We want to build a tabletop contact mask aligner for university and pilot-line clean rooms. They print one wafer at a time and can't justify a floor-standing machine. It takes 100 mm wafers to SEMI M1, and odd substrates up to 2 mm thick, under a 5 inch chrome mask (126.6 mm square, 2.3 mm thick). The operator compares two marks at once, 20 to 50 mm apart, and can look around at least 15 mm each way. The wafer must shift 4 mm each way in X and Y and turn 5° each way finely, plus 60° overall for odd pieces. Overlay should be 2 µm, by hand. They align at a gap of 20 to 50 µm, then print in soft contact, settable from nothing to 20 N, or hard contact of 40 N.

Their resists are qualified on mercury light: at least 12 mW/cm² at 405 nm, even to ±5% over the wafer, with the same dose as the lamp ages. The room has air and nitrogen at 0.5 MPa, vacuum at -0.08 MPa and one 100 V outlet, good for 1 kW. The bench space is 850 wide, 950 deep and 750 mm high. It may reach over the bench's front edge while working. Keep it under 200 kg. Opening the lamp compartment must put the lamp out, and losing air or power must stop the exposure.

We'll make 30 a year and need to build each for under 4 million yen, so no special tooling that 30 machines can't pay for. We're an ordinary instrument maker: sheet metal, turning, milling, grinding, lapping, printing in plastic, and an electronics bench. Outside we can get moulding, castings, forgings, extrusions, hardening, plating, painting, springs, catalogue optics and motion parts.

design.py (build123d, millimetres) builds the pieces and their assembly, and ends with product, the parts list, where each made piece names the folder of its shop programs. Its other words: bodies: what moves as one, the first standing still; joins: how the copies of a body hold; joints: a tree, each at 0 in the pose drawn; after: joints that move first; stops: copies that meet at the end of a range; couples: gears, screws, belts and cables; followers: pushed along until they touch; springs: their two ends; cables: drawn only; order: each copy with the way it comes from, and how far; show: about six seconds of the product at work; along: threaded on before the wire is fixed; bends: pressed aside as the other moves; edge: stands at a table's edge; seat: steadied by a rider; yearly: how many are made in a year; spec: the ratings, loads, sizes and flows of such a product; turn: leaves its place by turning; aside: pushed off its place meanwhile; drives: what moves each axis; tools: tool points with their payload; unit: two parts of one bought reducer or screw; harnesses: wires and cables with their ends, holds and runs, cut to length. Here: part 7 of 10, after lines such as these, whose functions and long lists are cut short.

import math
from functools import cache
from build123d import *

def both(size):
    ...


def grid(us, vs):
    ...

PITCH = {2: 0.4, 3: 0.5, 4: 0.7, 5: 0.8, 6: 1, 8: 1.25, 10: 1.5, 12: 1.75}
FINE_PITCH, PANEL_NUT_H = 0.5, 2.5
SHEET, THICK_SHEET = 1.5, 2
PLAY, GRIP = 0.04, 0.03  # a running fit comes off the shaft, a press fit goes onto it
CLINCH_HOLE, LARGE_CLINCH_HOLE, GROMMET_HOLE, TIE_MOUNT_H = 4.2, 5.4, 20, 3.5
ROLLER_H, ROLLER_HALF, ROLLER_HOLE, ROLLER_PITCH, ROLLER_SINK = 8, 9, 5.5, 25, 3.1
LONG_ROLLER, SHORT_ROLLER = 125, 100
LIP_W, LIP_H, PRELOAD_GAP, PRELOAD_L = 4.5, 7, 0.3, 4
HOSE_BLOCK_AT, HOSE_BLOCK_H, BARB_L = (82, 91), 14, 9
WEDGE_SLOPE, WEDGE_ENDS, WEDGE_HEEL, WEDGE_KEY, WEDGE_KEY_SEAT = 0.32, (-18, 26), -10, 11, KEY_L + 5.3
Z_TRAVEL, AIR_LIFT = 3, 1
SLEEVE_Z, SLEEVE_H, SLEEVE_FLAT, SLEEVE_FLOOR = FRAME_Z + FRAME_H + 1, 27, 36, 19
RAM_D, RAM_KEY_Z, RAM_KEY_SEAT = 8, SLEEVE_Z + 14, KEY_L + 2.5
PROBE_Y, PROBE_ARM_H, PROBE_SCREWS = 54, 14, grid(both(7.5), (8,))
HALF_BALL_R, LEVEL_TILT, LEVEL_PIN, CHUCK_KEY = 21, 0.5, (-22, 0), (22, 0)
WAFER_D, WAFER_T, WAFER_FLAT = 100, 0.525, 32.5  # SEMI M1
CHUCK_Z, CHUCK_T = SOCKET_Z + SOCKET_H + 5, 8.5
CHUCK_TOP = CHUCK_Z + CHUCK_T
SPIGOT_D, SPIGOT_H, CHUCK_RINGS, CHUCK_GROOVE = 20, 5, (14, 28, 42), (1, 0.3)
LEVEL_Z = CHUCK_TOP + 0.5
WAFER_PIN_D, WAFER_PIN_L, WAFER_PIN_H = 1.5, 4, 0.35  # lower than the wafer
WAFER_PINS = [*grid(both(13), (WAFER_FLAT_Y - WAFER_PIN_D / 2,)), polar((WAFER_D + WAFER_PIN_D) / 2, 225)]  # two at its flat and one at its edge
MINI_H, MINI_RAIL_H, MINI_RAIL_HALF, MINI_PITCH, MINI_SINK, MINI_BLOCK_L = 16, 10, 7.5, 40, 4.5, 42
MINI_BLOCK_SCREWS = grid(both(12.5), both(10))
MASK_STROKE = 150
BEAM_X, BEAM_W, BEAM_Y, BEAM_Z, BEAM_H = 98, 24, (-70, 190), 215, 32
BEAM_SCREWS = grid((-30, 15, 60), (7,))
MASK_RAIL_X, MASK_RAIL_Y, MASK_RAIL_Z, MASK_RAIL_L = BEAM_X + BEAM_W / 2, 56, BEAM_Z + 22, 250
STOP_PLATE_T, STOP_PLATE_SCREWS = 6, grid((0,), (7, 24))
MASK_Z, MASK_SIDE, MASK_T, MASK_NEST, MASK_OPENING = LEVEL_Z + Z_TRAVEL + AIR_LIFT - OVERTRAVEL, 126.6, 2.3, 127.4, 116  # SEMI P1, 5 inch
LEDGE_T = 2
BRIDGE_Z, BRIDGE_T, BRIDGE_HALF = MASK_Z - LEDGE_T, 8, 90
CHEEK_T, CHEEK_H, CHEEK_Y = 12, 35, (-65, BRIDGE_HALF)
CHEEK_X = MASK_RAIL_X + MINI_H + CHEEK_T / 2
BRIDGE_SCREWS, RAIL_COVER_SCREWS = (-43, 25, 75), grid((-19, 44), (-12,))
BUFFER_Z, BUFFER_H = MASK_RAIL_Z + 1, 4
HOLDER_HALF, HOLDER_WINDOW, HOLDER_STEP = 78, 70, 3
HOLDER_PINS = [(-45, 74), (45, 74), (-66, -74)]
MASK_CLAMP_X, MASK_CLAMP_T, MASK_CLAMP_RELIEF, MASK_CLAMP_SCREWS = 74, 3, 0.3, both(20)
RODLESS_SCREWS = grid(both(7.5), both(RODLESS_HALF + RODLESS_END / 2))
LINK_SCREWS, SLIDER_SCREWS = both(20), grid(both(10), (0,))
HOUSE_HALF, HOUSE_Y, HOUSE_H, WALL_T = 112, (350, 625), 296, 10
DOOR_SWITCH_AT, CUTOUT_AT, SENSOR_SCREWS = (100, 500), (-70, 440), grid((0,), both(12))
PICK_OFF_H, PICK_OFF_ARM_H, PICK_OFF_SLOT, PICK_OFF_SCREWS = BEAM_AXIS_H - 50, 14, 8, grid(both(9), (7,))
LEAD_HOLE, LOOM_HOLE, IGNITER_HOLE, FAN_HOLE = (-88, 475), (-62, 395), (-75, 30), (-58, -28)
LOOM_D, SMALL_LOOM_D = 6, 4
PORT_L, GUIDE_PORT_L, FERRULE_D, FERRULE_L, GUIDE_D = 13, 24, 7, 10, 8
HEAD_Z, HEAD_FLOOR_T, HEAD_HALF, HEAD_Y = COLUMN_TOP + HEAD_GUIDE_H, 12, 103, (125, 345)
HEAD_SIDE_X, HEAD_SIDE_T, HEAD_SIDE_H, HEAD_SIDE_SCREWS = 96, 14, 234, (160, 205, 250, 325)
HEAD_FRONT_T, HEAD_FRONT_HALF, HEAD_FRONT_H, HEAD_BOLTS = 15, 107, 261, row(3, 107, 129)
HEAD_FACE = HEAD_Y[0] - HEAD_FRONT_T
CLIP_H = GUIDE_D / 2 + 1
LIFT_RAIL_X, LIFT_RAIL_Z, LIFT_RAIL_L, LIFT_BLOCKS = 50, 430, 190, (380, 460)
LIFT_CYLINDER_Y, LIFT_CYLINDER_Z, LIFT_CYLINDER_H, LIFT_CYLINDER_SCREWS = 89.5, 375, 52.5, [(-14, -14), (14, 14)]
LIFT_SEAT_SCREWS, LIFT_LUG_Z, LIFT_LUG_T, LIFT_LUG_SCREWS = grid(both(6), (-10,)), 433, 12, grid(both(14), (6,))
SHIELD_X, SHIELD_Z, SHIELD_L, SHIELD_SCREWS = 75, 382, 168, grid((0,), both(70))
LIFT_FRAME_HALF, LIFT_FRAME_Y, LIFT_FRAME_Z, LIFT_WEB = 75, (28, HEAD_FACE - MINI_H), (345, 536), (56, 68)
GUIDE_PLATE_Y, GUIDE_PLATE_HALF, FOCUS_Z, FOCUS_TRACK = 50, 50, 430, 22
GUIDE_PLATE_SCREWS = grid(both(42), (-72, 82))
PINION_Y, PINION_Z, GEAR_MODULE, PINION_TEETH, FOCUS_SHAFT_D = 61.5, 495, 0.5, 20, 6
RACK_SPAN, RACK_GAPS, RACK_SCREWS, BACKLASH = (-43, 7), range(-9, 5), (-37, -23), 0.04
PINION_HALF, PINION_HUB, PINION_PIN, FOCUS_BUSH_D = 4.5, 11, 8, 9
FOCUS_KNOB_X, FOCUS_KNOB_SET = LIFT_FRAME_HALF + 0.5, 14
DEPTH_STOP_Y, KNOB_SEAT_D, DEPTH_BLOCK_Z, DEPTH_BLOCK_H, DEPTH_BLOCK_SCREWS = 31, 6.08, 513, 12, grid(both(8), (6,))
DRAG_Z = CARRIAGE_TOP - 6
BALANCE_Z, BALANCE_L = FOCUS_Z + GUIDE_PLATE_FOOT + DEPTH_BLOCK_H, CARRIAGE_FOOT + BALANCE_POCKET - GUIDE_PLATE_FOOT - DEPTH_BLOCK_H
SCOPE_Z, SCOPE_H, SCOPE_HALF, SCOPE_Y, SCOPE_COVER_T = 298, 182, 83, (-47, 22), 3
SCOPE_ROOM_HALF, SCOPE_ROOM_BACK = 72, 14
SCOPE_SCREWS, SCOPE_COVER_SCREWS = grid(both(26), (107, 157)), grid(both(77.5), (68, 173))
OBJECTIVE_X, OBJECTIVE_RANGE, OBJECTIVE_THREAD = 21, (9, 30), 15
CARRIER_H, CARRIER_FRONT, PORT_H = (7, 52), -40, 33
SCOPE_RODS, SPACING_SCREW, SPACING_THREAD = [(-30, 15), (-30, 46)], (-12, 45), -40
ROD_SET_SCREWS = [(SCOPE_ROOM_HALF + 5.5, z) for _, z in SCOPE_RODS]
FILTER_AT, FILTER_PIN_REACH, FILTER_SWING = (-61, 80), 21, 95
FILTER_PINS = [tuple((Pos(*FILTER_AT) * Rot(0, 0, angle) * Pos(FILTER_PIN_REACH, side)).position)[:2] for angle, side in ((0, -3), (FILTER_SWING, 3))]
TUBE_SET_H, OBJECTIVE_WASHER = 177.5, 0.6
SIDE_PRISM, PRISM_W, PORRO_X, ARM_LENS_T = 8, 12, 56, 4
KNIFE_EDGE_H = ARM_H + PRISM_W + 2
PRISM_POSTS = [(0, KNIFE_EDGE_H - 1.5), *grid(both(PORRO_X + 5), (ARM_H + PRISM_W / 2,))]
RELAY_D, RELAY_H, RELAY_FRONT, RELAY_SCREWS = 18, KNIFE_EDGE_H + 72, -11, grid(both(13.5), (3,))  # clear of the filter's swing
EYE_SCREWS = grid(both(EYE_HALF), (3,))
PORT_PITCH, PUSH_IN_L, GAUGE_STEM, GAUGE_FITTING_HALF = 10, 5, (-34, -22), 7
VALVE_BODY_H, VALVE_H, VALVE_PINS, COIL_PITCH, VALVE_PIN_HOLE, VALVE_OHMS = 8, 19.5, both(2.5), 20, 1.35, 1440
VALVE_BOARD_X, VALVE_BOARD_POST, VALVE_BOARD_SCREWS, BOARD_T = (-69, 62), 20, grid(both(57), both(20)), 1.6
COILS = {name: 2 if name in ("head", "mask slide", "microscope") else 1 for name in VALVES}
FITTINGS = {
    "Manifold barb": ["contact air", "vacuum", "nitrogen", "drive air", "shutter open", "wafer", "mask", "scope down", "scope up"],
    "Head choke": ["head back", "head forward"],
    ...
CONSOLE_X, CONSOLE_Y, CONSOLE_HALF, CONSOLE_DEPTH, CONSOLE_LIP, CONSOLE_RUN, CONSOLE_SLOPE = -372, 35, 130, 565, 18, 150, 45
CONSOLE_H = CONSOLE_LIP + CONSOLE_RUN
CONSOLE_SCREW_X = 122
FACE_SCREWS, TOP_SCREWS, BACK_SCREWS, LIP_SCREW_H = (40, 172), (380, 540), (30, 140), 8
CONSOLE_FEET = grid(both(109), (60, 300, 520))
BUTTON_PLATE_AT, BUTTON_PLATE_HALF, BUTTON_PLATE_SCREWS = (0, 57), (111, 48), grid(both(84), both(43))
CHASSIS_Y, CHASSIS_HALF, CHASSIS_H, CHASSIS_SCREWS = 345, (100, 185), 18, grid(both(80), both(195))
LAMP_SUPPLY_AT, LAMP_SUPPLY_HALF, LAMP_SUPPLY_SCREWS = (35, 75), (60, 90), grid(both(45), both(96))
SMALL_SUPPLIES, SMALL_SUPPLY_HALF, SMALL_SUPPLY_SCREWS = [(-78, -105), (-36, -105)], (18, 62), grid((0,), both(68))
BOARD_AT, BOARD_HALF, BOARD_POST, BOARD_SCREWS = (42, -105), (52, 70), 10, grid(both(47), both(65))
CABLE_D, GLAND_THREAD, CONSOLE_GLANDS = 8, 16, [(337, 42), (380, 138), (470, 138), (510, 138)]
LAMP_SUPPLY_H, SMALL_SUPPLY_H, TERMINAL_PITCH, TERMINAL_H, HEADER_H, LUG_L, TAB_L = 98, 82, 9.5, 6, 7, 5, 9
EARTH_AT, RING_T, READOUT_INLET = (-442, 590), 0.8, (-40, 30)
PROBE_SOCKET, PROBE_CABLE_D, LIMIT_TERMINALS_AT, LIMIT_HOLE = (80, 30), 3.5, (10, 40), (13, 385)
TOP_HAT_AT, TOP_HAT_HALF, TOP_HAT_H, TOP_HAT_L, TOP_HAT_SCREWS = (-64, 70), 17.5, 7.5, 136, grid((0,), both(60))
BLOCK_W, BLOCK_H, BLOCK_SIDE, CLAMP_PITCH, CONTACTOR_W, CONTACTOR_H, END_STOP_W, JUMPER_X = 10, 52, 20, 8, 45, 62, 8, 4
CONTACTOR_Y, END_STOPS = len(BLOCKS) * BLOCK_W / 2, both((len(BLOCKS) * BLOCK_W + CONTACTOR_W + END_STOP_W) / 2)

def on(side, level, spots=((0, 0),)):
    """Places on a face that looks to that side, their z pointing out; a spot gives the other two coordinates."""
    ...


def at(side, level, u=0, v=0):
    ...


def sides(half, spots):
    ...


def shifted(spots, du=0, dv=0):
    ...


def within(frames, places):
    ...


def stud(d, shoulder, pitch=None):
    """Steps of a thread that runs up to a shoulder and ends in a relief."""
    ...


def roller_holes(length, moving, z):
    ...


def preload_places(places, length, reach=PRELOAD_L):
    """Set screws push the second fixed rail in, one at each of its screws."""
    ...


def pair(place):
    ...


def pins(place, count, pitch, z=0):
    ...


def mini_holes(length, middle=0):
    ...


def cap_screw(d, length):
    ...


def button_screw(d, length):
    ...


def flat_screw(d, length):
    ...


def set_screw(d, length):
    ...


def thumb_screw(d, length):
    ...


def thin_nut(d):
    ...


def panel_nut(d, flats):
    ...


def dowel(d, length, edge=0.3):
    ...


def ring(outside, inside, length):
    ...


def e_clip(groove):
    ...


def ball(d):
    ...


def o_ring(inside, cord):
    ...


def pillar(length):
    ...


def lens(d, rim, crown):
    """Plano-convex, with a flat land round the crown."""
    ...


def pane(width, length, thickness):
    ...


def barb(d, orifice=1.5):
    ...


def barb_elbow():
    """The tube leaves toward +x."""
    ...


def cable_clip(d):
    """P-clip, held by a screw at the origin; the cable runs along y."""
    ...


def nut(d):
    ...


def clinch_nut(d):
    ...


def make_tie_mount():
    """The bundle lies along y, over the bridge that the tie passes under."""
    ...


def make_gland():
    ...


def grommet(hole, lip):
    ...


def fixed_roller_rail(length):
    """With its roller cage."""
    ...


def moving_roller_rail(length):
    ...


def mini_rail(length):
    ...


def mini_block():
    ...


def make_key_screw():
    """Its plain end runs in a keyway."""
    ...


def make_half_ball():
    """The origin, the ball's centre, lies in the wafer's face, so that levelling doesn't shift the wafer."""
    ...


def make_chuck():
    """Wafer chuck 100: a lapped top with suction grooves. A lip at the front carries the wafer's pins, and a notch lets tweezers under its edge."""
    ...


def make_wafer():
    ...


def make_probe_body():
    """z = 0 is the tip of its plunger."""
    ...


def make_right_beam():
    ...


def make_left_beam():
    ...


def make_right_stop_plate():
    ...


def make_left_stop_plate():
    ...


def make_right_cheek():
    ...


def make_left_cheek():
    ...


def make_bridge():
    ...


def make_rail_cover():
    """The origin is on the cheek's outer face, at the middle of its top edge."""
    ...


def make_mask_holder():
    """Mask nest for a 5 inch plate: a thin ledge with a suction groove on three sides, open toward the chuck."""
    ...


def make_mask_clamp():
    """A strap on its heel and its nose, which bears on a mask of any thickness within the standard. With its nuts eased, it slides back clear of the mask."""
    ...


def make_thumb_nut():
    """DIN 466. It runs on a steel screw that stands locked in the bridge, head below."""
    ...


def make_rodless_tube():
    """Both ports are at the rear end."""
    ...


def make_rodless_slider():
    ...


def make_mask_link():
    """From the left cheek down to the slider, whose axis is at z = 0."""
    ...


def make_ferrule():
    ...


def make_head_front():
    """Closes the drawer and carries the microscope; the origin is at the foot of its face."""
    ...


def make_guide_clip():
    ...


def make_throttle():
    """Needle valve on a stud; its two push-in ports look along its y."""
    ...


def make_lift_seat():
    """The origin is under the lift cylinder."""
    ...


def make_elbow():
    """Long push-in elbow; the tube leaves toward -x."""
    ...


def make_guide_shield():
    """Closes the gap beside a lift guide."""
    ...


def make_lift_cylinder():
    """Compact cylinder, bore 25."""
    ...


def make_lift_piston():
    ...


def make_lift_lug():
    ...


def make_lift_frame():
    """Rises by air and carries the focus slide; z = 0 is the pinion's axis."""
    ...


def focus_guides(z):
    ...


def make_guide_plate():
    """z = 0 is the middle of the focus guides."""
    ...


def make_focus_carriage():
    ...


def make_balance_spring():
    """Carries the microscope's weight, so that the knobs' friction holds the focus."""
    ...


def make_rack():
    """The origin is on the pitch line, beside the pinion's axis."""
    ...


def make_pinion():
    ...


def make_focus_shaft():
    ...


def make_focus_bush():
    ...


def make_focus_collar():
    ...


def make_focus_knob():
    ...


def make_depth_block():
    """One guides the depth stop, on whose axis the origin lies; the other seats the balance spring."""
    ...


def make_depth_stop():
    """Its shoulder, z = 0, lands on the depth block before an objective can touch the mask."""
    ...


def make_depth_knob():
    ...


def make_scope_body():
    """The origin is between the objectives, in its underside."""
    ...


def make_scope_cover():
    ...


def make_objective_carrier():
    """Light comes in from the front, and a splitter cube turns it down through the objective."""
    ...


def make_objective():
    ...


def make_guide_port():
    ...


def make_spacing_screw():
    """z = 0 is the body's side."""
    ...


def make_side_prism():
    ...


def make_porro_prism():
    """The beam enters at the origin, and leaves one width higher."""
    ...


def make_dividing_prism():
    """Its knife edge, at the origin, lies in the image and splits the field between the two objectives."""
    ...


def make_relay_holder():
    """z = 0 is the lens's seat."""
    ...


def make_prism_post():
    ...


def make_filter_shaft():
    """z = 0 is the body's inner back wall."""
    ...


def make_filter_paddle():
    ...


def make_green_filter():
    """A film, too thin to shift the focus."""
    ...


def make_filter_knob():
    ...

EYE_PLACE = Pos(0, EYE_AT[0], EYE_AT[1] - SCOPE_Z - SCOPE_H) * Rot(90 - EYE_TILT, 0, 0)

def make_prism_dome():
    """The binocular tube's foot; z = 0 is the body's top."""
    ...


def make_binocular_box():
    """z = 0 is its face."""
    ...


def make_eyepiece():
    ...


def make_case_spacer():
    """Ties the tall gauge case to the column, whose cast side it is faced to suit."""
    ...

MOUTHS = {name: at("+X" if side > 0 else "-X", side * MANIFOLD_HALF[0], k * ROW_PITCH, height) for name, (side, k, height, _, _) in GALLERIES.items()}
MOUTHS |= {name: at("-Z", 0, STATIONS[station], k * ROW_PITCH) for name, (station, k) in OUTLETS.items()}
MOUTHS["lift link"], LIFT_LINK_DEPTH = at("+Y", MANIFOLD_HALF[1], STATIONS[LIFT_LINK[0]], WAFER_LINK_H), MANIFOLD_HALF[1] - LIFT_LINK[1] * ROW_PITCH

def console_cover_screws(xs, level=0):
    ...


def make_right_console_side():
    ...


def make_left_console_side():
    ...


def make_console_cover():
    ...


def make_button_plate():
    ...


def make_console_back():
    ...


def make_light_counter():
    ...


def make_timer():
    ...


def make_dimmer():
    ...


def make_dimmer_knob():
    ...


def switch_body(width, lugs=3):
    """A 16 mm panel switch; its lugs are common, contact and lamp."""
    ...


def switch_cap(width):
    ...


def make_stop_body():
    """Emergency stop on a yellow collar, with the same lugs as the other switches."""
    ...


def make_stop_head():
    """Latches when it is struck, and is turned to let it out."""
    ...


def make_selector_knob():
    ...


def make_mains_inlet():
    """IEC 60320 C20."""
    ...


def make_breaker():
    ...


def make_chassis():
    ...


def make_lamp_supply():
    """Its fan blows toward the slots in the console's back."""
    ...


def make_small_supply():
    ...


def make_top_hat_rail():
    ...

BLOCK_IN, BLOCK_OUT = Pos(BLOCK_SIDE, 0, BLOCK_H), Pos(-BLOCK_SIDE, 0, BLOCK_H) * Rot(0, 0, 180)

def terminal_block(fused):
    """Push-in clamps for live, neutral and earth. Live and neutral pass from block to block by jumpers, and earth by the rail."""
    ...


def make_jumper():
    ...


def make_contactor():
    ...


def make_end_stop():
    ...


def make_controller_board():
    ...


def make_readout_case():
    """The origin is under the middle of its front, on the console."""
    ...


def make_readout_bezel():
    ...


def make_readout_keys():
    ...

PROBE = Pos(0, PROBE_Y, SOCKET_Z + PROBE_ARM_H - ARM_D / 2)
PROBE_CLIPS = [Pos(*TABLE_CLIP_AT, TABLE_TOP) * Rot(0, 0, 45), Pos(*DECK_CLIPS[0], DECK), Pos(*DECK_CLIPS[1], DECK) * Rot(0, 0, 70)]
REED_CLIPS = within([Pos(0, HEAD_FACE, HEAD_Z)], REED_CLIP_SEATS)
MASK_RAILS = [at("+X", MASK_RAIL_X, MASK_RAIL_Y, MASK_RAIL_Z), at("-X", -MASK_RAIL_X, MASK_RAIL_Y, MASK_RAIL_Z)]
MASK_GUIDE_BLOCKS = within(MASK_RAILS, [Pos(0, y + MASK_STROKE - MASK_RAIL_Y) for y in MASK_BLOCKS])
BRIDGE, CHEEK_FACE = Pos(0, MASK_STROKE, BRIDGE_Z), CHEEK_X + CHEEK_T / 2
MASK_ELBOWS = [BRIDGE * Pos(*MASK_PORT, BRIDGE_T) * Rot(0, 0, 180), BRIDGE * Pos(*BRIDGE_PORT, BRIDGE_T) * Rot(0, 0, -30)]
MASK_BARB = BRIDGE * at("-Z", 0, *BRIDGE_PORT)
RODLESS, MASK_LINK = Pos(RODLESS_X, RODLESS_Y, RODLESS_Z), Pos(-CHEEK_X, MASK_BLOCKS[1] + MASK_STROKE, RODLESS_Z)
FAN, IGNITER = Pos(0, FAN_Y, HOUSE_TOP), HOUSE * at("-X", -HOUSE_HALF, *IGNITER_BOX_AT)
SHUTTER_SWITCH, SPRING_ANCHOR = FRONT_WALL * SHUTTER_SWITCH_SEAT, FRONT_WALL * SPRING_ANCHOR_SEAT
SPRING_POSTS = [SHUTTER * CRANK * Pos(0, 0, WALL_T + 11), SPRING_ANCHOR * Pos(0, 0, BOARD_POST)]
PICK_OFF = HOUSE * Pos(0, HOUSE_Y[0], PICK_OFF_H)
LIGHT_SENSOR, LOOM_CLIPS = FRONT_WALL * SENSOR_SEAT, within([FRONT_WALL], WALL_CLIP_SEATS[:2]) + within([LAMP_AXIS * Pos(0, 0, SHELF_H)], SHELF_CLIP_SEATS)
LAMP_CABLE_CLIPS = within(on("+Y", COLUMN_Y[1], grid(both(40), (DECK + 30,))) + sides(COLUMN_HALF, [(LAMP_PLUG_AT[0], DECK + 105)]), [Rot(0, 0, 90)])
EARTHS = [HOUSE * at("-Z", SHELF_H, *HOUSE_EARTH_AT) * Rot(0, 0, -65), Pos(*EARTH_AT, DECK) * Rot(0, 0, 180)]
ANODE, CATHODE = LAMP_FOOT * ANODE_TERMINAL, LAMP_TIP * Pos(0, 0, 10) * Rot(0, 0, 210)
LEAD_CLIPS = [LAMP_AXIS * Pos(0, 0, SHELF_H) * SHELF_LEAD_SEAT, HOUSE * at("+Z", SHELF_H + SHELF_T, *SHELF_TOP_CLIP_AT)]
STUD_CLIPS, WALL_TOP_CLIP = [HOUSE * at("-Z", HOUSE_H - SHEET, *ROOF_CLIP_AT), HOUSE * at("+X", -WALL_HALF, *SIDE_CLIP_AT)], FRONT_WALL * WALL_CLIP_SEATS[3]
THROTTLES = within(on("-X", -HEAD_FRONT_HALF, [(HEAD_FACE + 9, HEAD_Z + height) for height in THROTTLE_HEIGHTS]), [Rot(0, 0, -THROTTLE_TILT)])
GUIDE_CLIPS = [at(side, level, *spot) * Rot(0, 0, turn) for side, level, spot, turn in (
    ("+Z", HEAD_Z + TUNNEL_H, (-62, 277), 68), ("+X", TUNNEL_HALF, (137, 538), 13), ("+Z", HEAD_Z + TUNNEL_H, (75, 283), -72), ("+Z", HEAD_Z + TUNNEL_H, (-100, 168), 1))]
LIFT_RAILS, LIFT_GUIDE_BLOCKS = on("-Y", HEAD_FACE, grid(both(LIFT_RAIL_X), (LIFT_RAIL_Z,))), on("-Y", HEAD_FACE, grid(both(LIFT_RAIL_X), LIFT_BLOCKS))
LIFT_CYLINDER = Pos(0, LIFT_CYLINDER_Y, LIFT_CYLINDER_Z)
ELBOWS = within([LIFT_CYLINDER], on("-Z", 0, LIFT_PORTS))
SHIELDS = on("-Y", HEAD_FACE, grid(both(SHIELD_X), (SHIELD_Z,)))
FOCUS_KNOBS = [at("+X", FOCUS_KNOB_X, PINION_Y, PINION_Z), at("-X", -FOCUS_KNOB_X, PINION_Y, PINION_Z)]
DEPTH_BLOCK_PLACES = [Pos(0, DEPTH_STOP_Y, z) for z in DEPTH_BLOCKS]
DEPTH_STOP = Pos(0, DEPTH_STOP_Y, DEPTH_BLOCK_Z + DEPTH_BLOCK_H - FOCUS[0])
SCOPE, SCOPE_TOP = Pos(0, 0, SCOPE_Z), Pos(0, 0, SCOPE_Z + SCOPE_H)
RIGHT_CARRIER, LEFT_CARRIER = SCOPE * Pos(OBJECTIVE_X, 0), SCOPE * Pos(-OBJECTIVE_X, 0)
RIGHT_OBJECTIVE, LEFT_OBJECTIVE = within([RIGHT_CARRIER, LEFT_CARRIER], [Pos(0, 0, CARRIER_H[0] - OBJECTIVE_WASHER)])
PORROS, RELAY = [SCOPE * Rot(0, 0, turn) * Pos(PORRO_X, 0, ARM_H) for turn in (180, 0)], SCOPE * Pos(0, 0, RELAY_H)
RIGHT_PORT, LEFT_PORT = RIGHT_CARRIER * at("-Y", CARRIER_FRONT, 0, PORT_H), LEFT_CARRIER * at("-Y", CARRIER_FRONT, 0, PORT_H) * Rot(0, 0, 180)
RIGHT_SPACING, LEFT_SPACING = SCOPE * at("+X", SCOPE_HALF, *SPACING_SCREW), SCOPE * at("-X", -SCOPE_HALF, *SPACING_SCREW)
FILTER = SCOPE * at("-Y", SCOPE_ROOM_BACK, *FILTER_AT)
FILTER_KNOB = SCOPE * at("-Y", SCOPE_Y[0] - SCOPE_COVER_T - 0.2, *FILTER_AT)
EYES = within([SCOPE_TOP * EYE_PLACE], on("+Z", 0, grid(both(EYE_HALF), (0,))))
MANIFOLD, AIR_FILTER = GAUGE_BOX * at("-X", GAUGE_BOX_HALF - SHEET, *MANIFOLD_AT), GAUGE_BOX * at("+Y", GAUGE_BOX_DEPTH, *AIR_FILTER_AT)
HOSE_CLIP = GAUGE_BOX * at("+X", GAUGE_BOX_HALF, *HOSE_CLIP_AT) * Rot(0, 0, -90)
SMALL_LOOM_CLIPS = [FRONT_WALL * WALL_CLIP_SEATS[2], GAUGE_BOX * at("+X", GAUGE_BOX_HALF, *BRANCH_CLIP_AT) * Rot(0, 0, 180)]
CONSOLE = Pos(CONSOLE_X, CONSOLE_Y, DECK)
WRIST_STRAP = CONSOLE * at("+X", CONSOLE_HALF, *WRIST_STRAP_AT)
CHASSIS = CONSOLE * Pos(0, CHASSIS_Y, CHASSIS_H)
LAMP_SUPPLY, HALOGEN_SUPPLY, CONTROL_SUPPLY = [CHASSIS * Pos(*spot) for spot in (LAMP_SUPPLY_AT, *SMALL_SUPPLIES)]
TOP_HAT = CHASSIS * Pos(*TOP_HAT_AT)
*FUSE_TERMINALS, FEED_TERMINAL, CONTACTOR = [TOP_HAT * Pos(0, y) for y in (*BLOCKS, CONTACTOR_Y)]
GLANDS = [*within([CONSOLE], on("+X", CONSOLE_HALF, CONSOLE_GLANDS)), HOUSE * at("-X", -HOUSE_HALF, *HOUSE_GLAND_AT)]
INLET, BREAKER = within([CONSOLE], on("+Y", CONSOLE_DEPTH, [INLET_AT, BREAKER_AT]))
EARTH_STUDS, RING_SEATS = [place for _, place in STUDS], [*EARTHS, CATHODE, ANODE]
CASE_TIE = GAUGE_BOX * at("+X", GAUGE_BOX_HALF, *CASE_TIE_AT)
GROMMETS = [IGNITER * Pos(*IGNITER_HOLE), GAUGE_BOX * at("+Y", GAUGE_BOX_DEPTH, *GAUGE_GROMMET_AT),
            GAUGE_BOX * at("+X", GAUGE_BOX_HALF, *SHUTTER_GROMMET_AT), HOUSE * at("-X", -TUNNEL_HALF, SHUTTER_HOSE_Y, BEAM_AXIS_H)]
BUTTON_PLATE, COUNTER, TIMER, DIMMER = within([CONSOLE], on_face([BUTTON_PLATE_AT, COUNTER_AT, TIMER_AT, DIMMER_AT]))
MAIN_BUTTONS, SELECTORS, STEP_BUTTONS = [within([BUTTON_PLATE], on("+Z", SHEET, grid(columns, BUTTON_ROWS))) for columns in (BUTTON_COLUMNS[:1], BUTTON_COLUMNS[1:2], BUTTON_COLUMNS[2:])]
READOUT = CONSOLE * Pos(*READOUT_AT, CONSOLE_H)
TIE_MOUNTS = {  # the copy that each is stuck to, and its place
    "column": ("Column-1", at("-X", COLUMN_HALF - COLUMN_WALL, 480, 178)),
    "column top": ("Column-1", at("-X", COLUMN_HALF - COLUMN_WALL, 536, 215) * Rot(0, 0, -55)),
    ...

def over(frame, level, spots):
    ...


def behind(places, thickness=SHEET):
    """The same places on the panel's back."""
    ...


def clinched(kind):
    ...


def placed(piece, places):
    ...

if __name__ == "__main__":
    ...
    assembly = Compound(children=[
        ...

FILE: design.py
        *placed(cable_clip(PROBE_CABLE_D), PROBE_CLIPS),  # Cable clip
        *placed(button_screw(3, 6), within(PROBE_CLIPS, [Pos(0, 0, 1.5)])),  # Clip screw
        PROBE * make_probe_body(),  # Probe body-1
        PROBE * Pos(0, 0, -28) * dowel(3, 28),  # Probe plunger-1
        at("+Y", PROBE_Y + 8, 0, SLEEVE_Z + 8) * set_screw(3, 4),  # M3x4 set screw-3
        *placed(cap_screw(3, 30), on("+Y", PROBE_Y + 6, shifted(PROBE_SCREWS, 0, SLEEVE_Z))),  # M3x30 screw
        at("-Y", -RAM_KEY_SEAT, 0, RAM_KEY_Z) * make_key_screw(),  # Key screw-2
        Pos(0, 0, LEVEL_Z) * make_half_ball(),  # Half ball-1
        Pos(0, 0, CHUCK_Z + SPIGOT_H / 2) * o_ring(17.3, 1.5),  # Chuck seal-1
        Pos(0, 0, CHUCK_Z) * make_chuck(),  # Chuck-1
        Pos(*CHUCK_KEY, CHUCK_Z - 4) * dowel(2, 8),  # Guide pin-2
        *placed(dowel(WAFER_PIN_D, WAFER_PIN_L, 0.1), on("+Z", CHUCK_TOP + WAFER_PIN_H - WAFER_PIN_L, WAFER_PINS)),  # Wafer pin
        Pos(0, 0, CHUCK_TOP) * make_wafer(),  # Wafer-1
        Pos(BEAM_X, 0, BEAM_Z) * make_right_beam(),  # Right beam-1
        Pos(-BEAM_X, 0, BEAM_Z) * make_left_beam(),  # Left beam-1
        RODLESS * make_rodless_tube(),  # Rodless tube-1
        RODLESS * Pos(0, MASK_STROKE / 2) * make_rodless_slider(),  # Rodless slider-1
        *placed(cap_screw(3, 30), within([RODLESS], on("-Z", -10, RODLESS_SCREWS))),  # M3x30 screw
        *placed(cap_screw(5, 25), sides(MASK_RAIL_X - 9, shifted(BEAM_SCREWS, 0, BEAM_Z))),  # M5x25 screw
        MASK_RAILS[0] * mini_rail(MASK_RAIL_L),  # Mask rail-1
        *placed(mini_block(), MASK_GUIDE_BLOCKS[:2]),  # Mask guide block
        MASK_RAILS[1] * mini_rail(MASK_RAIL_L),  # Mask rail-2
        *placed(mini_block(), MASK_GUIDE_BLOCKS[2:]),  # Mask guide block
        *placed(cap_screw(3, 12), within(MASK_RAILS, on("+Z", MINI_RAIL_H - MINI_SINK, grid((0,), mini_holes(MASK_RAIL_L))))),  # M3x12 screw
        Pos(BEAM_X, BEAM_Y[0], BEAM_Z) * make_right_stop_plate(),  # Right stop plate-1
        Pos(-BEAM_X, BEAM_Y[0], BEAM_Z) * make_left_stop_plate(),  # Left stop plate-1
        *placed(flat_screw(4, 12), on("-Y", BEAM_Y[0] - STOP_PLATE_T, [spot for x in both(BEAM_X) for spot in shifted(STOP_PLATE_SCREWS, x, BEAM_Z)])),  # Slide screw
        *placed(set_screw(5, 16), on("-Y", CHEEK_Y[0] - BUFFER_H - 16, grid(both(CHEEK_X), (BUFFER_Z,)))),  # Mask stop screw
        *placed(thin_nut(5), on("-Y", BEAM_Y[0] - STOP_PLATE_T, grid(both(CHEEK_X), (BUFFER_Z,)))),  # Mask stop nut
        BRIDGE * Pos(CHEEK_X, 0) * make_right_cheek(),  # Right cheek-1
        BRIDGE * Pos(-CHEEK_X, 0) * make_left_cheek(),  # Left cheek-1

        *placed(cap_screw(3, 12), within(MASK_GUIDE_BLOCKS, on("+Z", MINI_H + CHEEK_T - 4, MINI_BLOCK_SCREWS))),  # M3x12 screw
        *placed(cap_screw(4, 8), on("-Y", MASK_STROKE + CHEEK_Y[0], grid(both(CHEEK_X), (BUFFER_Z,)))),  # M4x8 screw
        MASK_LINK * make_mask_link(),  # Mask link-1
        *placed(cap_screw(4, 35), within([MASK_LINK], on("-Z", -7, grid((0,), LINK_SCREWS)))),  # Link screw
        *placed(cap_screw(3, 25), within([MASK_LINK], on("-X", 6.5 - CHEEK_T / 2, SLIDER_SCREWS))),  # M3x25 screw
        BRIDGE * make_bridge(),  # Bridge-1
        *placed(cap_screw(4, 12), over(BRIDGE, BRIDGE_T - 4.5, grid(both(CHEEK_X), BRIDGE_SCREWS))),  # M4x12 screw
        *placed(make_rail_cover(), [BRIDGE * Pos(0, sum(CHEEK_Y) / 2) * Rot(0, 0, turn) * Pos(CHEEK_FACE, 0) for turn in (0, 180)]),  # Rail cover
        *placed(button_screw(3, 6), within([BRIDGE], sides(CHEEK_FACE + 1, RAIL_COVER_SCREWS))),  # Lid screw
        *placed(dowel(3, 8), over(BRIDGE, 0, HOLDER_PINS)),  # Short dowel
        BRIDGE * make_mask_holder(),  # Mask holder-1
        BRIDGE * Pos(0, HOLDER_WINDOW - 1.1, LEDGE_T / 2) * ball(1),  # Plug ball-1
        *placed(barb_elbow(), MASK_ELBOWS),  # Mask elbow
        MASK_BARB * barb(3),  # Mask barb-1
        BRIDGE * Pos(0, 0, LEDGE_T) * pane(MASK_SIDE, MASK_SIDE, MASK_T),  # Mask-1
        *placed(make_mask_clamp(), [BRIDGE * Rot(0, 0, turn) * Pos(MASK_CLAMP_X, 0, BRIDGE_T) for turn in (0, 180)]),  # Mask clamp
        *placed(make_thumb_nut(), over(BRIDGE, BRIDGE_T + MASK_CLAMP_T, grid(both(MASK_CLAMP_X), MASK_CLAMP_SCREWS))),  # Mask thumb nut
        Pos(0, HEAD_FACE, HEAD_Z) * make_head_front(),  # Head front-1
        *placed(ring(16, 8.4, 1.6), on("-Y", HEAD_FACE, shifted(grid(both(HEAD_SIDE_X), HEAD_BOLTS), 0, HEAD_Z))),  # Frame washer
        *placed(cap_screw(8, 30), on("-Y", HEAD_FACE - 1.6, shifted(grid(both(HEAD_SIDE_X), HEAD_BOLTS), 0, HEAD_Z))),  # Frame bolt
        *placed(make_throttle(), THROTTLES),  # Throttle
        *placed(mini_rail(LIFT_RAIL_L), LIFT_RAILS),  # Lift rail
        *placed(mini_block(), LIFT_GUIDE_BLOCKS),  # Lift guide block
        *placed(cap_screw(3, 12), within(LIFT_RAILS, on("+Z", MINI_RAIL_H - MINI_SINK, grid((0,), mini_holes(LIFT_RAIL_L))))),  # M3x12 screw
        LIFT_CYLINDER * make_lift_seat(),  # Lift seat-1
        *placed(cap_screw(5, 40), within([LIFT_CYLINDER], on("-Y", -11, LIFT_SEAT_SCREWS))),  # Lift seat screw
        *placed(make_guide_shield(), SHIELDS),  # Guide shield
        *placed(cap_screw(3, 16), within(SHIELDS, on("+Z", MINI_H - 6, SHIELD_SCREWS))),  # M3x16 screw
        LIFT_CYLINDER * make_lift_cylinder(),  # Lift cylinder-1
        LIFT_CYLINDER * make_lift_piston(),  # Lift piston-1
        *placed(cap_screw(5, 55), over(LIFT_CYLINDER, LIFT_CYLINDER_H - 6, LIFT_CYLINDER_SCREWS)),  # Lift cylinder screw
        *placed(make_elbow(), ELBOWS),  # Elbow
        Pos(0, LIFT_CYLINDER_Y, LIFT_LUG_Z) * make_lift_lug(),  # Lift lug-1
        Pos(0, LIFT_CYLINDER_Y, LIFT_LUG_Z + LIFT_LUG_T - 6) * cap_screw(6, 16),  # M6x16 screw-5
        Pos(0, 0, PINION_Z) * make_lift_frame(),  # Lift frame-1
        *placed(cap_screw(3, 30), within(LIFT_GUIDE_BLOCKS, on("+Z", MINI_H + 26, MINI_BLOCK_SCREWS))),  # M3x30 screw
        *placed(cap_screw(4, 16), on("-Y", LIFT_WEB[0] + 4.5, shifted(LIFT_LUG_SCREWS, 0, LIFT_LUG_Z))),  # M4x16 screw
        *placed(make_focus_bush(), sides(LIFT_FRAME_HALF, [(PINION_Y, PINION_Z)])),  # Focus bush
        at("+X", 0, PINION_Y, PINION_Z) * make_pinion(),  # Pinion-1
        at("-Y", PINION_Y + 4, PINION_PIN, PINION_Z) * ring(2, 1.2, 8),  # Pinion pin-1
        at("+X", 0, PINION_Y, PINION_Z) * make_focus_shaft(),  # Focus shaft-1
        *placed(ring(12, 6.4, 0.5), within(FOCUS_KNOBS, [Pos(0, 0, -0.5)])),  # Friction washer
        *placed(make_focus_knob(), FOCUS_KNOBS),  # Focus knob
        *placed(set_screw(4, 10), within(FOCUS_KNOBS, [at("-Y", -13, 0, FOCUS_KNOB_SET)])),  # Focus knob screw
        *placed(make_focus_collar(), within(FOCUS_KNOBS, [Pos(0, 0, 2)])),  # Focus collar
        Pos(0, 0, FOCUS_Z) * make_guide_plate(),  # Guide plate-1
        *placed(set_screw(3, PRELOAD_L), preload_places(focus_guides(FOCUS_Z), SHORT_ROLLER)),  # Preload screw
        *placed(cap_screw(6, 16), on("-Y", GUIDE_PLATE_Y, shifted(GUIDE_PLATE_SCREWS, 0, FOCUS_Z))),  # M6x16 screw
        *placed(fixed_roller_rail(SHORT_ROLLER), focus_guides(FOCUS_Z)),  # Short fixed rail
        *placed(moving_roller_rail(SHORT_ROLLER), focus_guides(FOCUS_Z)),  # Short moving rail
        *placed(cap_screw(3, 10), within(focus_guides(FOCUS_Z), roller_holes(SHORT_ROLLER, False, ROLLER_H - ROLLER_SINK))),  # Roller rail screw
        Pos(0, 0, FOCUS_Z) * make_focus_carriage(),  # Focus carriage-1
        Pos(0, PINION_Y - GEAR_MODULE * PINION_TEETH / 2, PINION_Z) * make_rack(),  # Rack-1
        *placed(cap_screw(3, 20), on("-Y", SCOPE_Y[1] + 5, shifted(grid((0,), RACK_SCREWS), 0, PINION_Z))),  # M3x20 screw
        *placed(cap_screw(4, 20), within(focus_guides(FOCUS_Z), roller_holes(SHORT_ROLLER, True, GUIDE_PLATE_Y - SCOPE_Y[1] - 5))),  # Carriage screw
        *placed(make_depth_block(), DEPTH_BLOCK_PLACES),  # Depth block
        *placed(cap_screw(3, 25), within(DEPTH_BLOCK_PLACES, on("-Y", -1, DEPTH_BLOCK_SCREWS))),  # M3x25 screw
        Pos(0, DEPTH_STOP_Y, BALANCE_Z) * make_balance_spring(),  # Balance spring-1
        DEPTH_STOP * make_depth_stop(),  # Depth stop-1
        DEPTH_STOP * Pos(0, 0, 20) * make_depth_knob(),  # Depth knob-1
        at("-Y", SCOPE_Y[1], 0, DRAG_Z) * set_screw(4, 6),  # Drag screw-1
        SCOPE * make_scope_body(),  # Scope body-1
        *placed(cap_screw(5, 16), within([SCOPE], on("-Y", SCOPE_ROOM_BACK + 3, SCOPE_SCREWS))),  # M5x16 screw
        SCOPE_TOP * Pos(0, 0, -10) * lens(25, 2, 1.5),  # Tube lens-1
        *placed(make_prism_post(), within([SCOPE], on("-Y", SCOPE_ROOM_BACK, PRISM_POSTS))),  # Prism post
        SCOPE * Pos(0, 0, KNIFE_EDGE_H) * make_dividing_prism(),  # Dividing prism-1
        *placed(make_porro_prism(), PORROS),  # Porro prism
        *placed(lens(PRISM_W - 1, ARM_LENS_T - 0.5, 0.5), within(PORROS, [at("-X", 0)])),  # Arm lens
        RELAY * make_relay_holder(),  # Relay holder-1
        RELAY * lens(RELAY_D, 3.5, 1),  # Relay lens-1
        *placed(cap_screw(3, 30), within([RELAY], on("-Y", RELAY_FRONT, RELAY_SCREWS))),  # M3x30 screw
        RIGHT_CARRIER * make_objective_carrier(),  # Objective carrier-1
        RIGHT_CARRIER * Pos(0, 0, PORT_H - 4) * pane(8, 8, 8),  # Splitter cube-1
        RIGHT_CARRIER * Pos(0, 0, CARRIER_H[1]) * make_side_prism(),  # Side prism-1
        LEFT_CARRIER * make_objective_carrier(),  # Objective carrier-2
        LEFT_CARRIER * Pos(0, 0, PORT_H - 4) * pane(8, 8, 8),  # Splitter cube-2
        LEFT_CARRIER * Pos(0, 0, CARRIER_H[1]) * Rot(0, 0, 180) * make_side_prism(),  # Side prism-2
        *placed(dowel(6 - GRIP, 2 * SCOPE_HALF), within([SCOPE], on("+X", -SCOPE_HALF, SCOPE_RODS))),  # Scope rod
        *placed(set_screw(4, 12), within([SCOPE], on("-Y", SCOPE_RODS[0][0] - 15, ROD_SET_SCREWS))),  # Rod set screw
        RIGHT_SPACING * make_spacing_screw(),  # Spacing screw-1
        RIGHT_SPACING * Pos(0, 0, SCOPE_ROOM_HALF - SCOPE_HALF - 0.77) * e_clip(4),  # Spacing clip-1
        *placed(ring(17, OBJECTIVE_THREAD + 0.1, OBJECTIVE_WASHER), [RIGHT_OBJECTIVE, LEFT_OBJECTIVE]),  # Objective washer
        RIGHT_OBJECTIVE * make_objective(),  # Objective-1
        LEFT_SPACING * make_spacing_screw(),  # Spacing screw-2
        LEFT_SPACING * Pos(0, 0, SCOPE_ROOM_HALF - SCOPE_HALF - 0.77) * e_clip(4),  # Spacing clip-2
        LEFT_OBJECTIVE * make_objective(),  # Objective-2
        *placed(dowel(3, 16), within([SCOPE], on("-Y", SCOPE_ROOM_BACK + 6, FILTER_PINS))),  # Filter stop pin
        FILTER * make_filter_shaft(),  # Filter shaft-1
        SCOPE * Pos(FILTER_AT[0], 0, FILTER_AT[1]) * make_filter_paddle(),  # Filter paddle-1
        SCOPE * Pos(0, 0, FILTER_AT[1] + 1.5) * make_green_filter(),  # Green filter-1
        SCOPE_TOP * EYE_PLACE * make_binocular_box(),  # Binocular box-1
        *placed(ring(32, 27, 9), EYES),  # Dioptre ring
        SCOPE_TOP * make_prism_dome(),  # Prism dome-1
        *placed(cap_screw(3, 8), within([SCOPE_TOP * EYE_PLACE], on("-Z", -45, EYE_SCREWS))),  # Optics screw
        SCOPE * at("-Y", -42, 0, TUBE_SET_H) * set_screw(4, 25),  # Tube set screw-1
        *placed(make_eyepiece(), within(EYES, [Pos(0, 0, 24)])),  # Eyepiece
        SCOPE * Pos(0, SCOPE_Y[0]) * make_scope_cover(),  # Scope cover-1
        *placed(button_screw(3, 8), within([SCOPE], on("-Y", SCOPE_Y[0] - SCOPE_COVER_T, SCOPE_COVER_SCREWS))),  # Scope cover screw
        FILTER_KNOB * make_filter_knob(),  # Filter knob-1
        FILTER_KNOB * at("-X", -6.5 + PLAY / 2, 0, 6.5) * set_screw(3, 4),  # M3x4 set screw-4
        RIGHT_PORT * make_guide_port(),  # Guide port-1
        RIGHT_PORT * Pos(0, 0, 24) * make_ferrule(),  # Ferrule-3
        RIGHT_PORT * at("+X", FERRULE_D / 2 + 12, 0, 18) * thumb_screw(3, 12),  # Ferrule thumb screw-1
        LEFT_PORT * make_guide_port(),  # Guide port-2
        LEFT_PORT * Pos(0, 0, 24) * make_ferrule(),  # Ferrule-4
        LEFT_PORT * at("+X", FERRULE_D / 2 + 12, 0, 18) * thumb_screw(3, 12),  # Ferrule thumb screw-2
        CONSOLE * Pos(0, CHASSIS_Y) * make_chassis(),  # Chassis-1
        *placed(cap_screw(4, 10), over(CONSOLE, THICK_SHEET, shifted(CHASSIS_SCREWS, 0, CHASSIS_Y))),  # Case screw
        CONSOLE * make_right_console_side(),  # Right console side-1
        CONSOLE * make_left_console_side(),  # Left console side-1
        *placed(cap_screw(4, 10), over(CONSOLE, SHEET + RING_T, CONSOLE_FEET)),  # Case screw
        LAMP_SUPPLY * make_lamp_supply(),  # Lamp supply-1
        *placed(cap_screw(4, 8), over(CHASSIS, 2, shifted(LAMP_SUPPLY_SCREWS, *LAMP_SUPPLY_AT))),  # M4x8 screw
        TOP_HAT * make_top_hat_rail(),  # Top-hat rail-1
        *placed(button_screw(4, 6), over(TOP_HAT, 1, TOP_HAT_SCREWS)),  # Top-hat screw
        *placed(terminal_block(True), FUSE_TERMINALS),  # Fuse terminal
        FEED_TERMINAL * terminal_block(False),  # Feed terminal-1
        *placed(make_jumper(), over(TOP_HAT, BLOCK_H, grid(both(JUMPER_X), (0,)))),  # Jumper
        CONTACTOR * make_contactor(),  # Lamp contactor-1
        *placed(make_end_stop(), over(TOP_HAT, 0, grid((0,), END_STOPS))),  # End stop
        CONTROL_SUPPLY * make_small_supply(),  # Control supply-1
        HALOGEN_SUPPLY * make_small_supply(),  # Halogen supply-1
        *placed(button_screw(3, 6), within(over(CHASSIS, 2, SMALL_SUPPLIES), on("+Z", 0, SMALL_SUPPLY_SCREWS))),  # M3x6 button screw
        *placed(pillar(BOARD_POST), over(CHASSIS, 0, shifted(BOARD_SCREWS, *BOARD_AT))),  # Short pillar
        CHASSIS * Pos(*BOARD_AT, BOARD_POST) * make_controller_board(),  # Controller board-1
        *placed(button_screw(3, 6), over(CHASSIS, BOARD_POST + BOARD_T, shifted(BOARD_SCREWS, *BOARD_AT))),  # M3x6 button screw
        CONSOLE * Pos(0, CONSOLE_DEPTH) * make_console_back(),  # Console back-1
        INLET * make_mains_inlet(),  # Mains inlet-1
        BREAKER * make_breaker(),  # Breaker-1
        *placed(button_screw(3, 6), within([CONSOLE], on("+Y", CONSOLE_DEPTH, grid(both(CONSOLE_SCREW_X), BACK_SCREWS)))),  # Panel screw
        CONSOLE * make_console_cover(),  # Console cover-1
        COUNTER * make_light_counter(),  # Light counter-1
        COUNTER * Pos(-13, 9, 1.7) * pane(34, 10, 0.6),  # Counter window-1
        TIMER * make_timer(),  # Timer-1
        TIMER * Pos(0, 6.5, 4.4) * pane(34, 23, 0.5),  # Timer window-1
        DIMMER * make_dimmer(),  # Dimmer-1
        DIMMER * panel_nut(9, 12),  # Dimmer nut-1
        DIMMER * make_dimmer_knob(),  # Dimmer knob-1
        *placed(button_screw(3, 6), within([CONSOLE], console_cover_screws(both(CONSOLE_SCREW_X)))),  # Panel screw
        BUTTON_PLATE * make_button_plate(),  # Button plate-1
        *placed(switch_body(24), STEP_BUTTONS),  # Step button
        *placed(switch_cap(24), STEP_BUTTONS),  # Step button cap
        MAIN_BUTTONS[0] * make_stop_body(),  # Stop button-1
        MAIN_BUTTONS[0] * make_stop_head(),  # Stop button cap-1
        MAIN_BUTTONS[1] * switch_body(18),  # Start button-1
        MAIN_BUTTONS[1] * switch_cap(18),  # Start button cap-1
        *placed(switch_body(24, 2), SELECTORS),  # Selector
        *placed(make_selector_knob(), SELECTORS),  # Selector knob
        *placed(ring(20, 16, PANEL_NUT_H), behind(STEP_BUTTONS + MAIN_BUTTONS + SELECTORS)),  # Switch nut
        *placed(button_screw(3, 6), [*over(BUTTON_PLATE, SHEET, BUTTON_PLATE_SCREWS), WRIST_STRAP]),  # Panel screw
        READOUT * make_readout_case(),  # Readout case-1
        READOUT * make_readout_bezel(),  # Readout bezel-1
        READOUT * at("-Y", 1.5, -38, 49) * pane(106, 52, 0.8),  # Readout window-1
        READOUT * at("-Y", 1.5, 63, 49) * make_readout_keys(),  # Readout keys-1
        *placed(make_gland(), GLANDS),  # Gland
        *placed(panel_nut(GLAND_THREAD, 20), behind(GLANDS)),  # Gland nut
        *placed(grommet(GROMMET_HOLE, 23), GROMMETS),  # Grommet
        *placed(grommet(10, 11.5), [FAN * Pos(*FAN_HOLE), CONSOLE * Pos(*LIMIT_HOLE, CONSOLE_H)]),  # Small grommet
        *placed(ring(8, 4.3, RING_T), RING_SEATS + EARTH_STUDS + over(CONSOLE, SHEET, CONSOLE_FEET)),  # Toothed washer
        *placed(dowel(4, 10), within(EARTH_STUDS, [Pos(0, 0, -SHEET)])),  # Earth stud
        *placed(nut(4), within(EARTH_STUDS, [Pos(0, 0, RING_T)])),  # Earth nut
        *placed(button_screw(4, 8), within(EARTHS, [Pos(0, 0, RING_T)])),  # Earth screw
        *placed(button_screw(4, 5), within([CATHODE, ANODE], [Pos(0, 0, RING_T)])),  # Terminal screw
        *placed(cable_clip(LOOM_D), LOOM_CLIPS),  # Loom clip
        *placed(cable_clip(SMALL_LOOM_D), SMALL_LOOM_CLIPS),  # Small loom clip
        HOSE_CLIP * cable_clip(CABLE_D),  # Hose clip-1
        *placed(cable_clip(PROBE_CABLE_D), REED_CLIPS),  # Cable clip
        *placed(button_screw(3, 6), within([*LOOM_CLIPS, *SMALL_LOOM_CLIPS, HOSE_CLIP, *REED_CLIPS], [Pos(0, 0, 1.5)])),  # Clip screw
        *placed(make_guide_clip(), LAMP_CABLE_CLIPS),  # Guide clip
        *placed(make_tie_mount(), [place for _, place in TIE_MOUNTS.values()]),  # Tie mount
        *placed(cable_clip(SMALL_LOOM_D), LEAD_CLIPS + STUD_CLIPS),  # Small loom clip
        WALL_TOP_CLIP * cable_clip(LOOM_D),  # Loom clip-6
        *placed(button_screw(3, 6), within([*LEAD_CLIPS, WALL_TOP_CLIP], [Pos(0, 0, 1.5)])),  # Clip screw
        *placed(dowel(3, 8), within(STUD_CLIPS, [Pos(0, 0, -SHEET)])),  # Clip stud
        *placed(nut(3), within(STUD_CLIPS, [Pos(0, 0, 1.5)])),  # M3 nut
        *placed(clinch_nut(3), [place for _, place in clinched("Clinch nut")]),  # Clinch nut
        *placed(clinch_nut(4), [place for _, place in clinched("Large clinch nut")]),  # Large clinch nut
        CASE_TIE * make_case_spacer(),  # Case spacer-1
        *placed(cap_screw(4, 35), behind([CASE_TIE])),  # Link screw
        *placed(cap_screw(3, 8), over(SHUTTER_SWITCH, 2, SENSOR_SCREWS)),  # Optics screw
        SPRING_ANCHOR * pillar(BOARD_POST),  # Short pillar-5
        SPRING_POSTS[0] * at("-Z", -1) * nut(3),  # M3 nut-3
        *placed(cap_screw(3, 16), within([PICK_OFF], on("+Y", WALL_T - 3.5, PICK_OFF_SCREWS))),  # M3x16 screw
        *placed(cap_screw(3, 16), within([BRIDGE], on("-Z", 0, grid(both(MASK_CLAMP_X), MASK_CLAMP_SCREWS)))),  # M3x16 screw
    ])


ALU, ALU_SHEET, MILD_SHEET, STAINLESS, BRASS, IRON = "aluminium 6061-T6", "aluminium 5052-H32", "steel DC01", "stainless steel 303", "brass C360", "cast iron"
TEMPERED, STRONG_STAINLESS = "alloy steel 42CrMo4", "stainless steel 17-4PH"  # bar bought heat-treated, for slender pieces that a hand can lean on
BEIGE, CREAM, WHITE, GREY = "#bdb8a6 paint", "#e2dcc2 paint", "#f4f2ea paint", "#5c5c5c paint"
BLACK, CLEAR, HARD, BRIGHT = "#1c1c1e anodised aluminium", "aluminium", "#262628 anodised aluminium", "stainless steel"
RIGHT, LEFT, BACK, FRONT, UP, DOWN = [1, 0, 0], [-1, 0, 0], [0, 1, 0], [0, -1, 0], [0, 0, 1], [0, 0, -1]
HOSE, THICK_HOSE = {"kind": "black PU hose 4x2.5", "d": 4}, {"kind": "black PU hose 6x4", "d": 6}
LIGHT_GUIDE = {"kind": "black fibre light guide", "d": GUIDE_D}
MAINS_AMPS, LAMP_MAINS_AMPS, LAMP_AMPS, HALOGEN_AMPS, COIL_AMPS, RUN_AMPS, FAN_AMPS = 8, 6, 8.3, 4.2, 0.1, 0.3, 0.3
LAMP_LEAD = {"kind": "white silicone high-voltage lead 20 kV, 1.5 mm2", "d": SMALL_LOOM_D, "amps": LAMP_AMPS}
IN_CONSOLE = {"after": "@console back", "fitted_in_place": True}
SPACING = [x - OBJECTIVE_X for x in OBJECTIVE_RANGE]
COIL_PIN_COUNT = len(VALVE_PINS) * sum(COILS.values())


def made(folder, material, finish, **more):
    return {"folder": folder, "material": material, "finish": finish, **more}


def unit(name, finish, grams, **more):
    return {"bought": name, "finish": finish, "grams": grams, **more}


def each(name, first, last):
    return [f"{name}-{k}" for k in range(first, last + 1)]


def point(place, z=0):
    return [round(v, 4) for v in (place * Pos(0, 0, z)).position]


def way(place, sense=1):
    return [round(sense * v, 6) for v in Plane(place).z_dir]


def male(d, z0, z1, pitch=None):
    return [{"male": True, "d": d, "pitch": pitch or PITCH[d], "from": [0, 0, z0], "to": [0, 0, z1]}]


def stud_thread(d, tip, shoulder, pitch=None):
    return male(d, stud(d, shoulder, pitch)[0][1], tip, pitch)

def female(places, d, depth, pitch=None):
    return [{"male": False, "d": d, "pitch": pitch or PITCH[d], "from": point(place), "to": point(place, -depth)} for place in places]


def pillar_threads(length):
    return male(3, -5, 0) + female([Pos(0, 0, length)], 3, 7)


def joint(name, kind, host, moves, place, span=None, **more):
    """A joint along or about the z of a place."""
    return {"name": name, "type": kind, "on": host, "moves": moves, "at": point(place), "axis": way(place), **({"range": span} if span else {}), **more}


def stops(name, ends, *between):
    return [{"joint": name, "at": end, "between": list(between)} for end in ends]


def dial_for(gap):
    """The Z dial's turn that leaves this gap between wafer and mask, with the contact lift up."""
    return math.floor(360 * (MASK_Z - CHUCK_TOP - WAFER_T - AIR_LIFT - gap) / (WEDGE_SLOPE * FINE_PITCH))


def end(copy, place, z, by="fitting", **more):
    """Where a line leaves a copy, along the z of a place."""
    return {"on": copy, "by": by, "at": point(place, z), "out": way(place), **more}


def one_port(copy, place, k):
    """One of a pair of push-in ports."""
    return end(copy, pair(place)[k], PUSH_IN_L)


def manifold_port(name):
    copy = next(f"{fitting}-{names.index(name) + 1}" for fitting, names in FITTINGS.items() if name in names)
    return end(copy, MANIFOLD * MOUTHS[name], BARB_L)


def spread(copy, place, z, by, count, pitch):
    """Single ends in a row along the x of a place."""
    return end(copy, place, z, by, pins={str(k): point(pin) for k, pin in enumerate(pins(place, count, pitch, z), 1)})


def forks(copy, place, count):
    return {**spread(copy, place, TERMINAL_H, "fork M4", count, TERMINAL_PITCH), "out": way(place * at("+Y", 0)), "row": way(place)}


def ferrules(copy, place, count):
    return spread(copy, place, HEADER_H, "ferrule", count, 5)


def clamps(copy, place, count):
    return spread(copy, place, 0, "ferrule", count, CLAMP_PITCH)


def fused(k):
    return clamps(f"Fuse terminal-{k}", FUSE_TERMINALS[k - 1] * BLOCK_OUT, 3)


def mains(size, amps):
    return [("L", f"{size} brown", amps), ("N", f"{size} blue", amps), ("PE", f"{size} green-yellow", 0)]


def eyelet(copy, place):
    return {"on": copy, "by": "ring M4", "at": point(place), "out": way(place * at("+X", 0)), "row": way(place)}


def plug(copy, place, count):
    return end(copy, place, HEADER_H, f"JST XH {count}", row=way(place * at("+X", 0)), fitted_in_place=True)


def socket(ref, **more):
    return {"board": "Controller board-1", "ref": ref, **more}


def signal(net, start, finish, amps=0.01):
    return [net, start, finish, "AWG24 silicone " + ("red" if net.startswith("+") else "black" if net == "GND" else "blue"), amps]


def gland(k):
    return {"by": f"Gland-{k}", "at": point(GLANDS[k - 1], 14), "along": way(GLANDS[k - 1])}


def clip(k):
    place = (GUIDE_CLIPS + LAMP_CABLE_CLIPS)[k - 1]
    return {"by": f"Guide clip-{k}", "at": point(place, CLIP_H), "along": way(place * at("-Y", 0))}


def p_clip(copy, place, d):
    eye = place * at("+Y", 0, 4 + d, 1 + d / 2)
    return {"by": copy, "at": point(eye), "along": way(eye)}


def mounts(*names):
    return [f"Tie mount-{list(TIE_MOUNTS).index(name) + 1}" for name in names]


def tie(name, d=HOSE["d"], **more):
    _, place = TIE_MOUNTS[name]
    return {"tie": mounts(name)[0], "at": point(place, TIE_MOUNT_H + d / 2), "along": way(place * at("+Y", 0)), **more}


def thin_clip(k):
    return p_clip(f"Cable clip-{k}", (PROBE_CLIPS + REED_CLIPS)[k - 1], PROBE_CABLE_D)


def loom_clip(k):
    return p_clip(f"Loom clip-{k}", [*LOOM_CLIPS, WALL_TOP_CLIP][k - 1], LOOM_D)


def small_clip(k):
    return p_clip(f"Small loom clip-{k}", (SMALL_LOOM_CLIPS + LEAD_CLIPS + STUD_CLIPS)[k - 1], SMALL_LOOM_D)
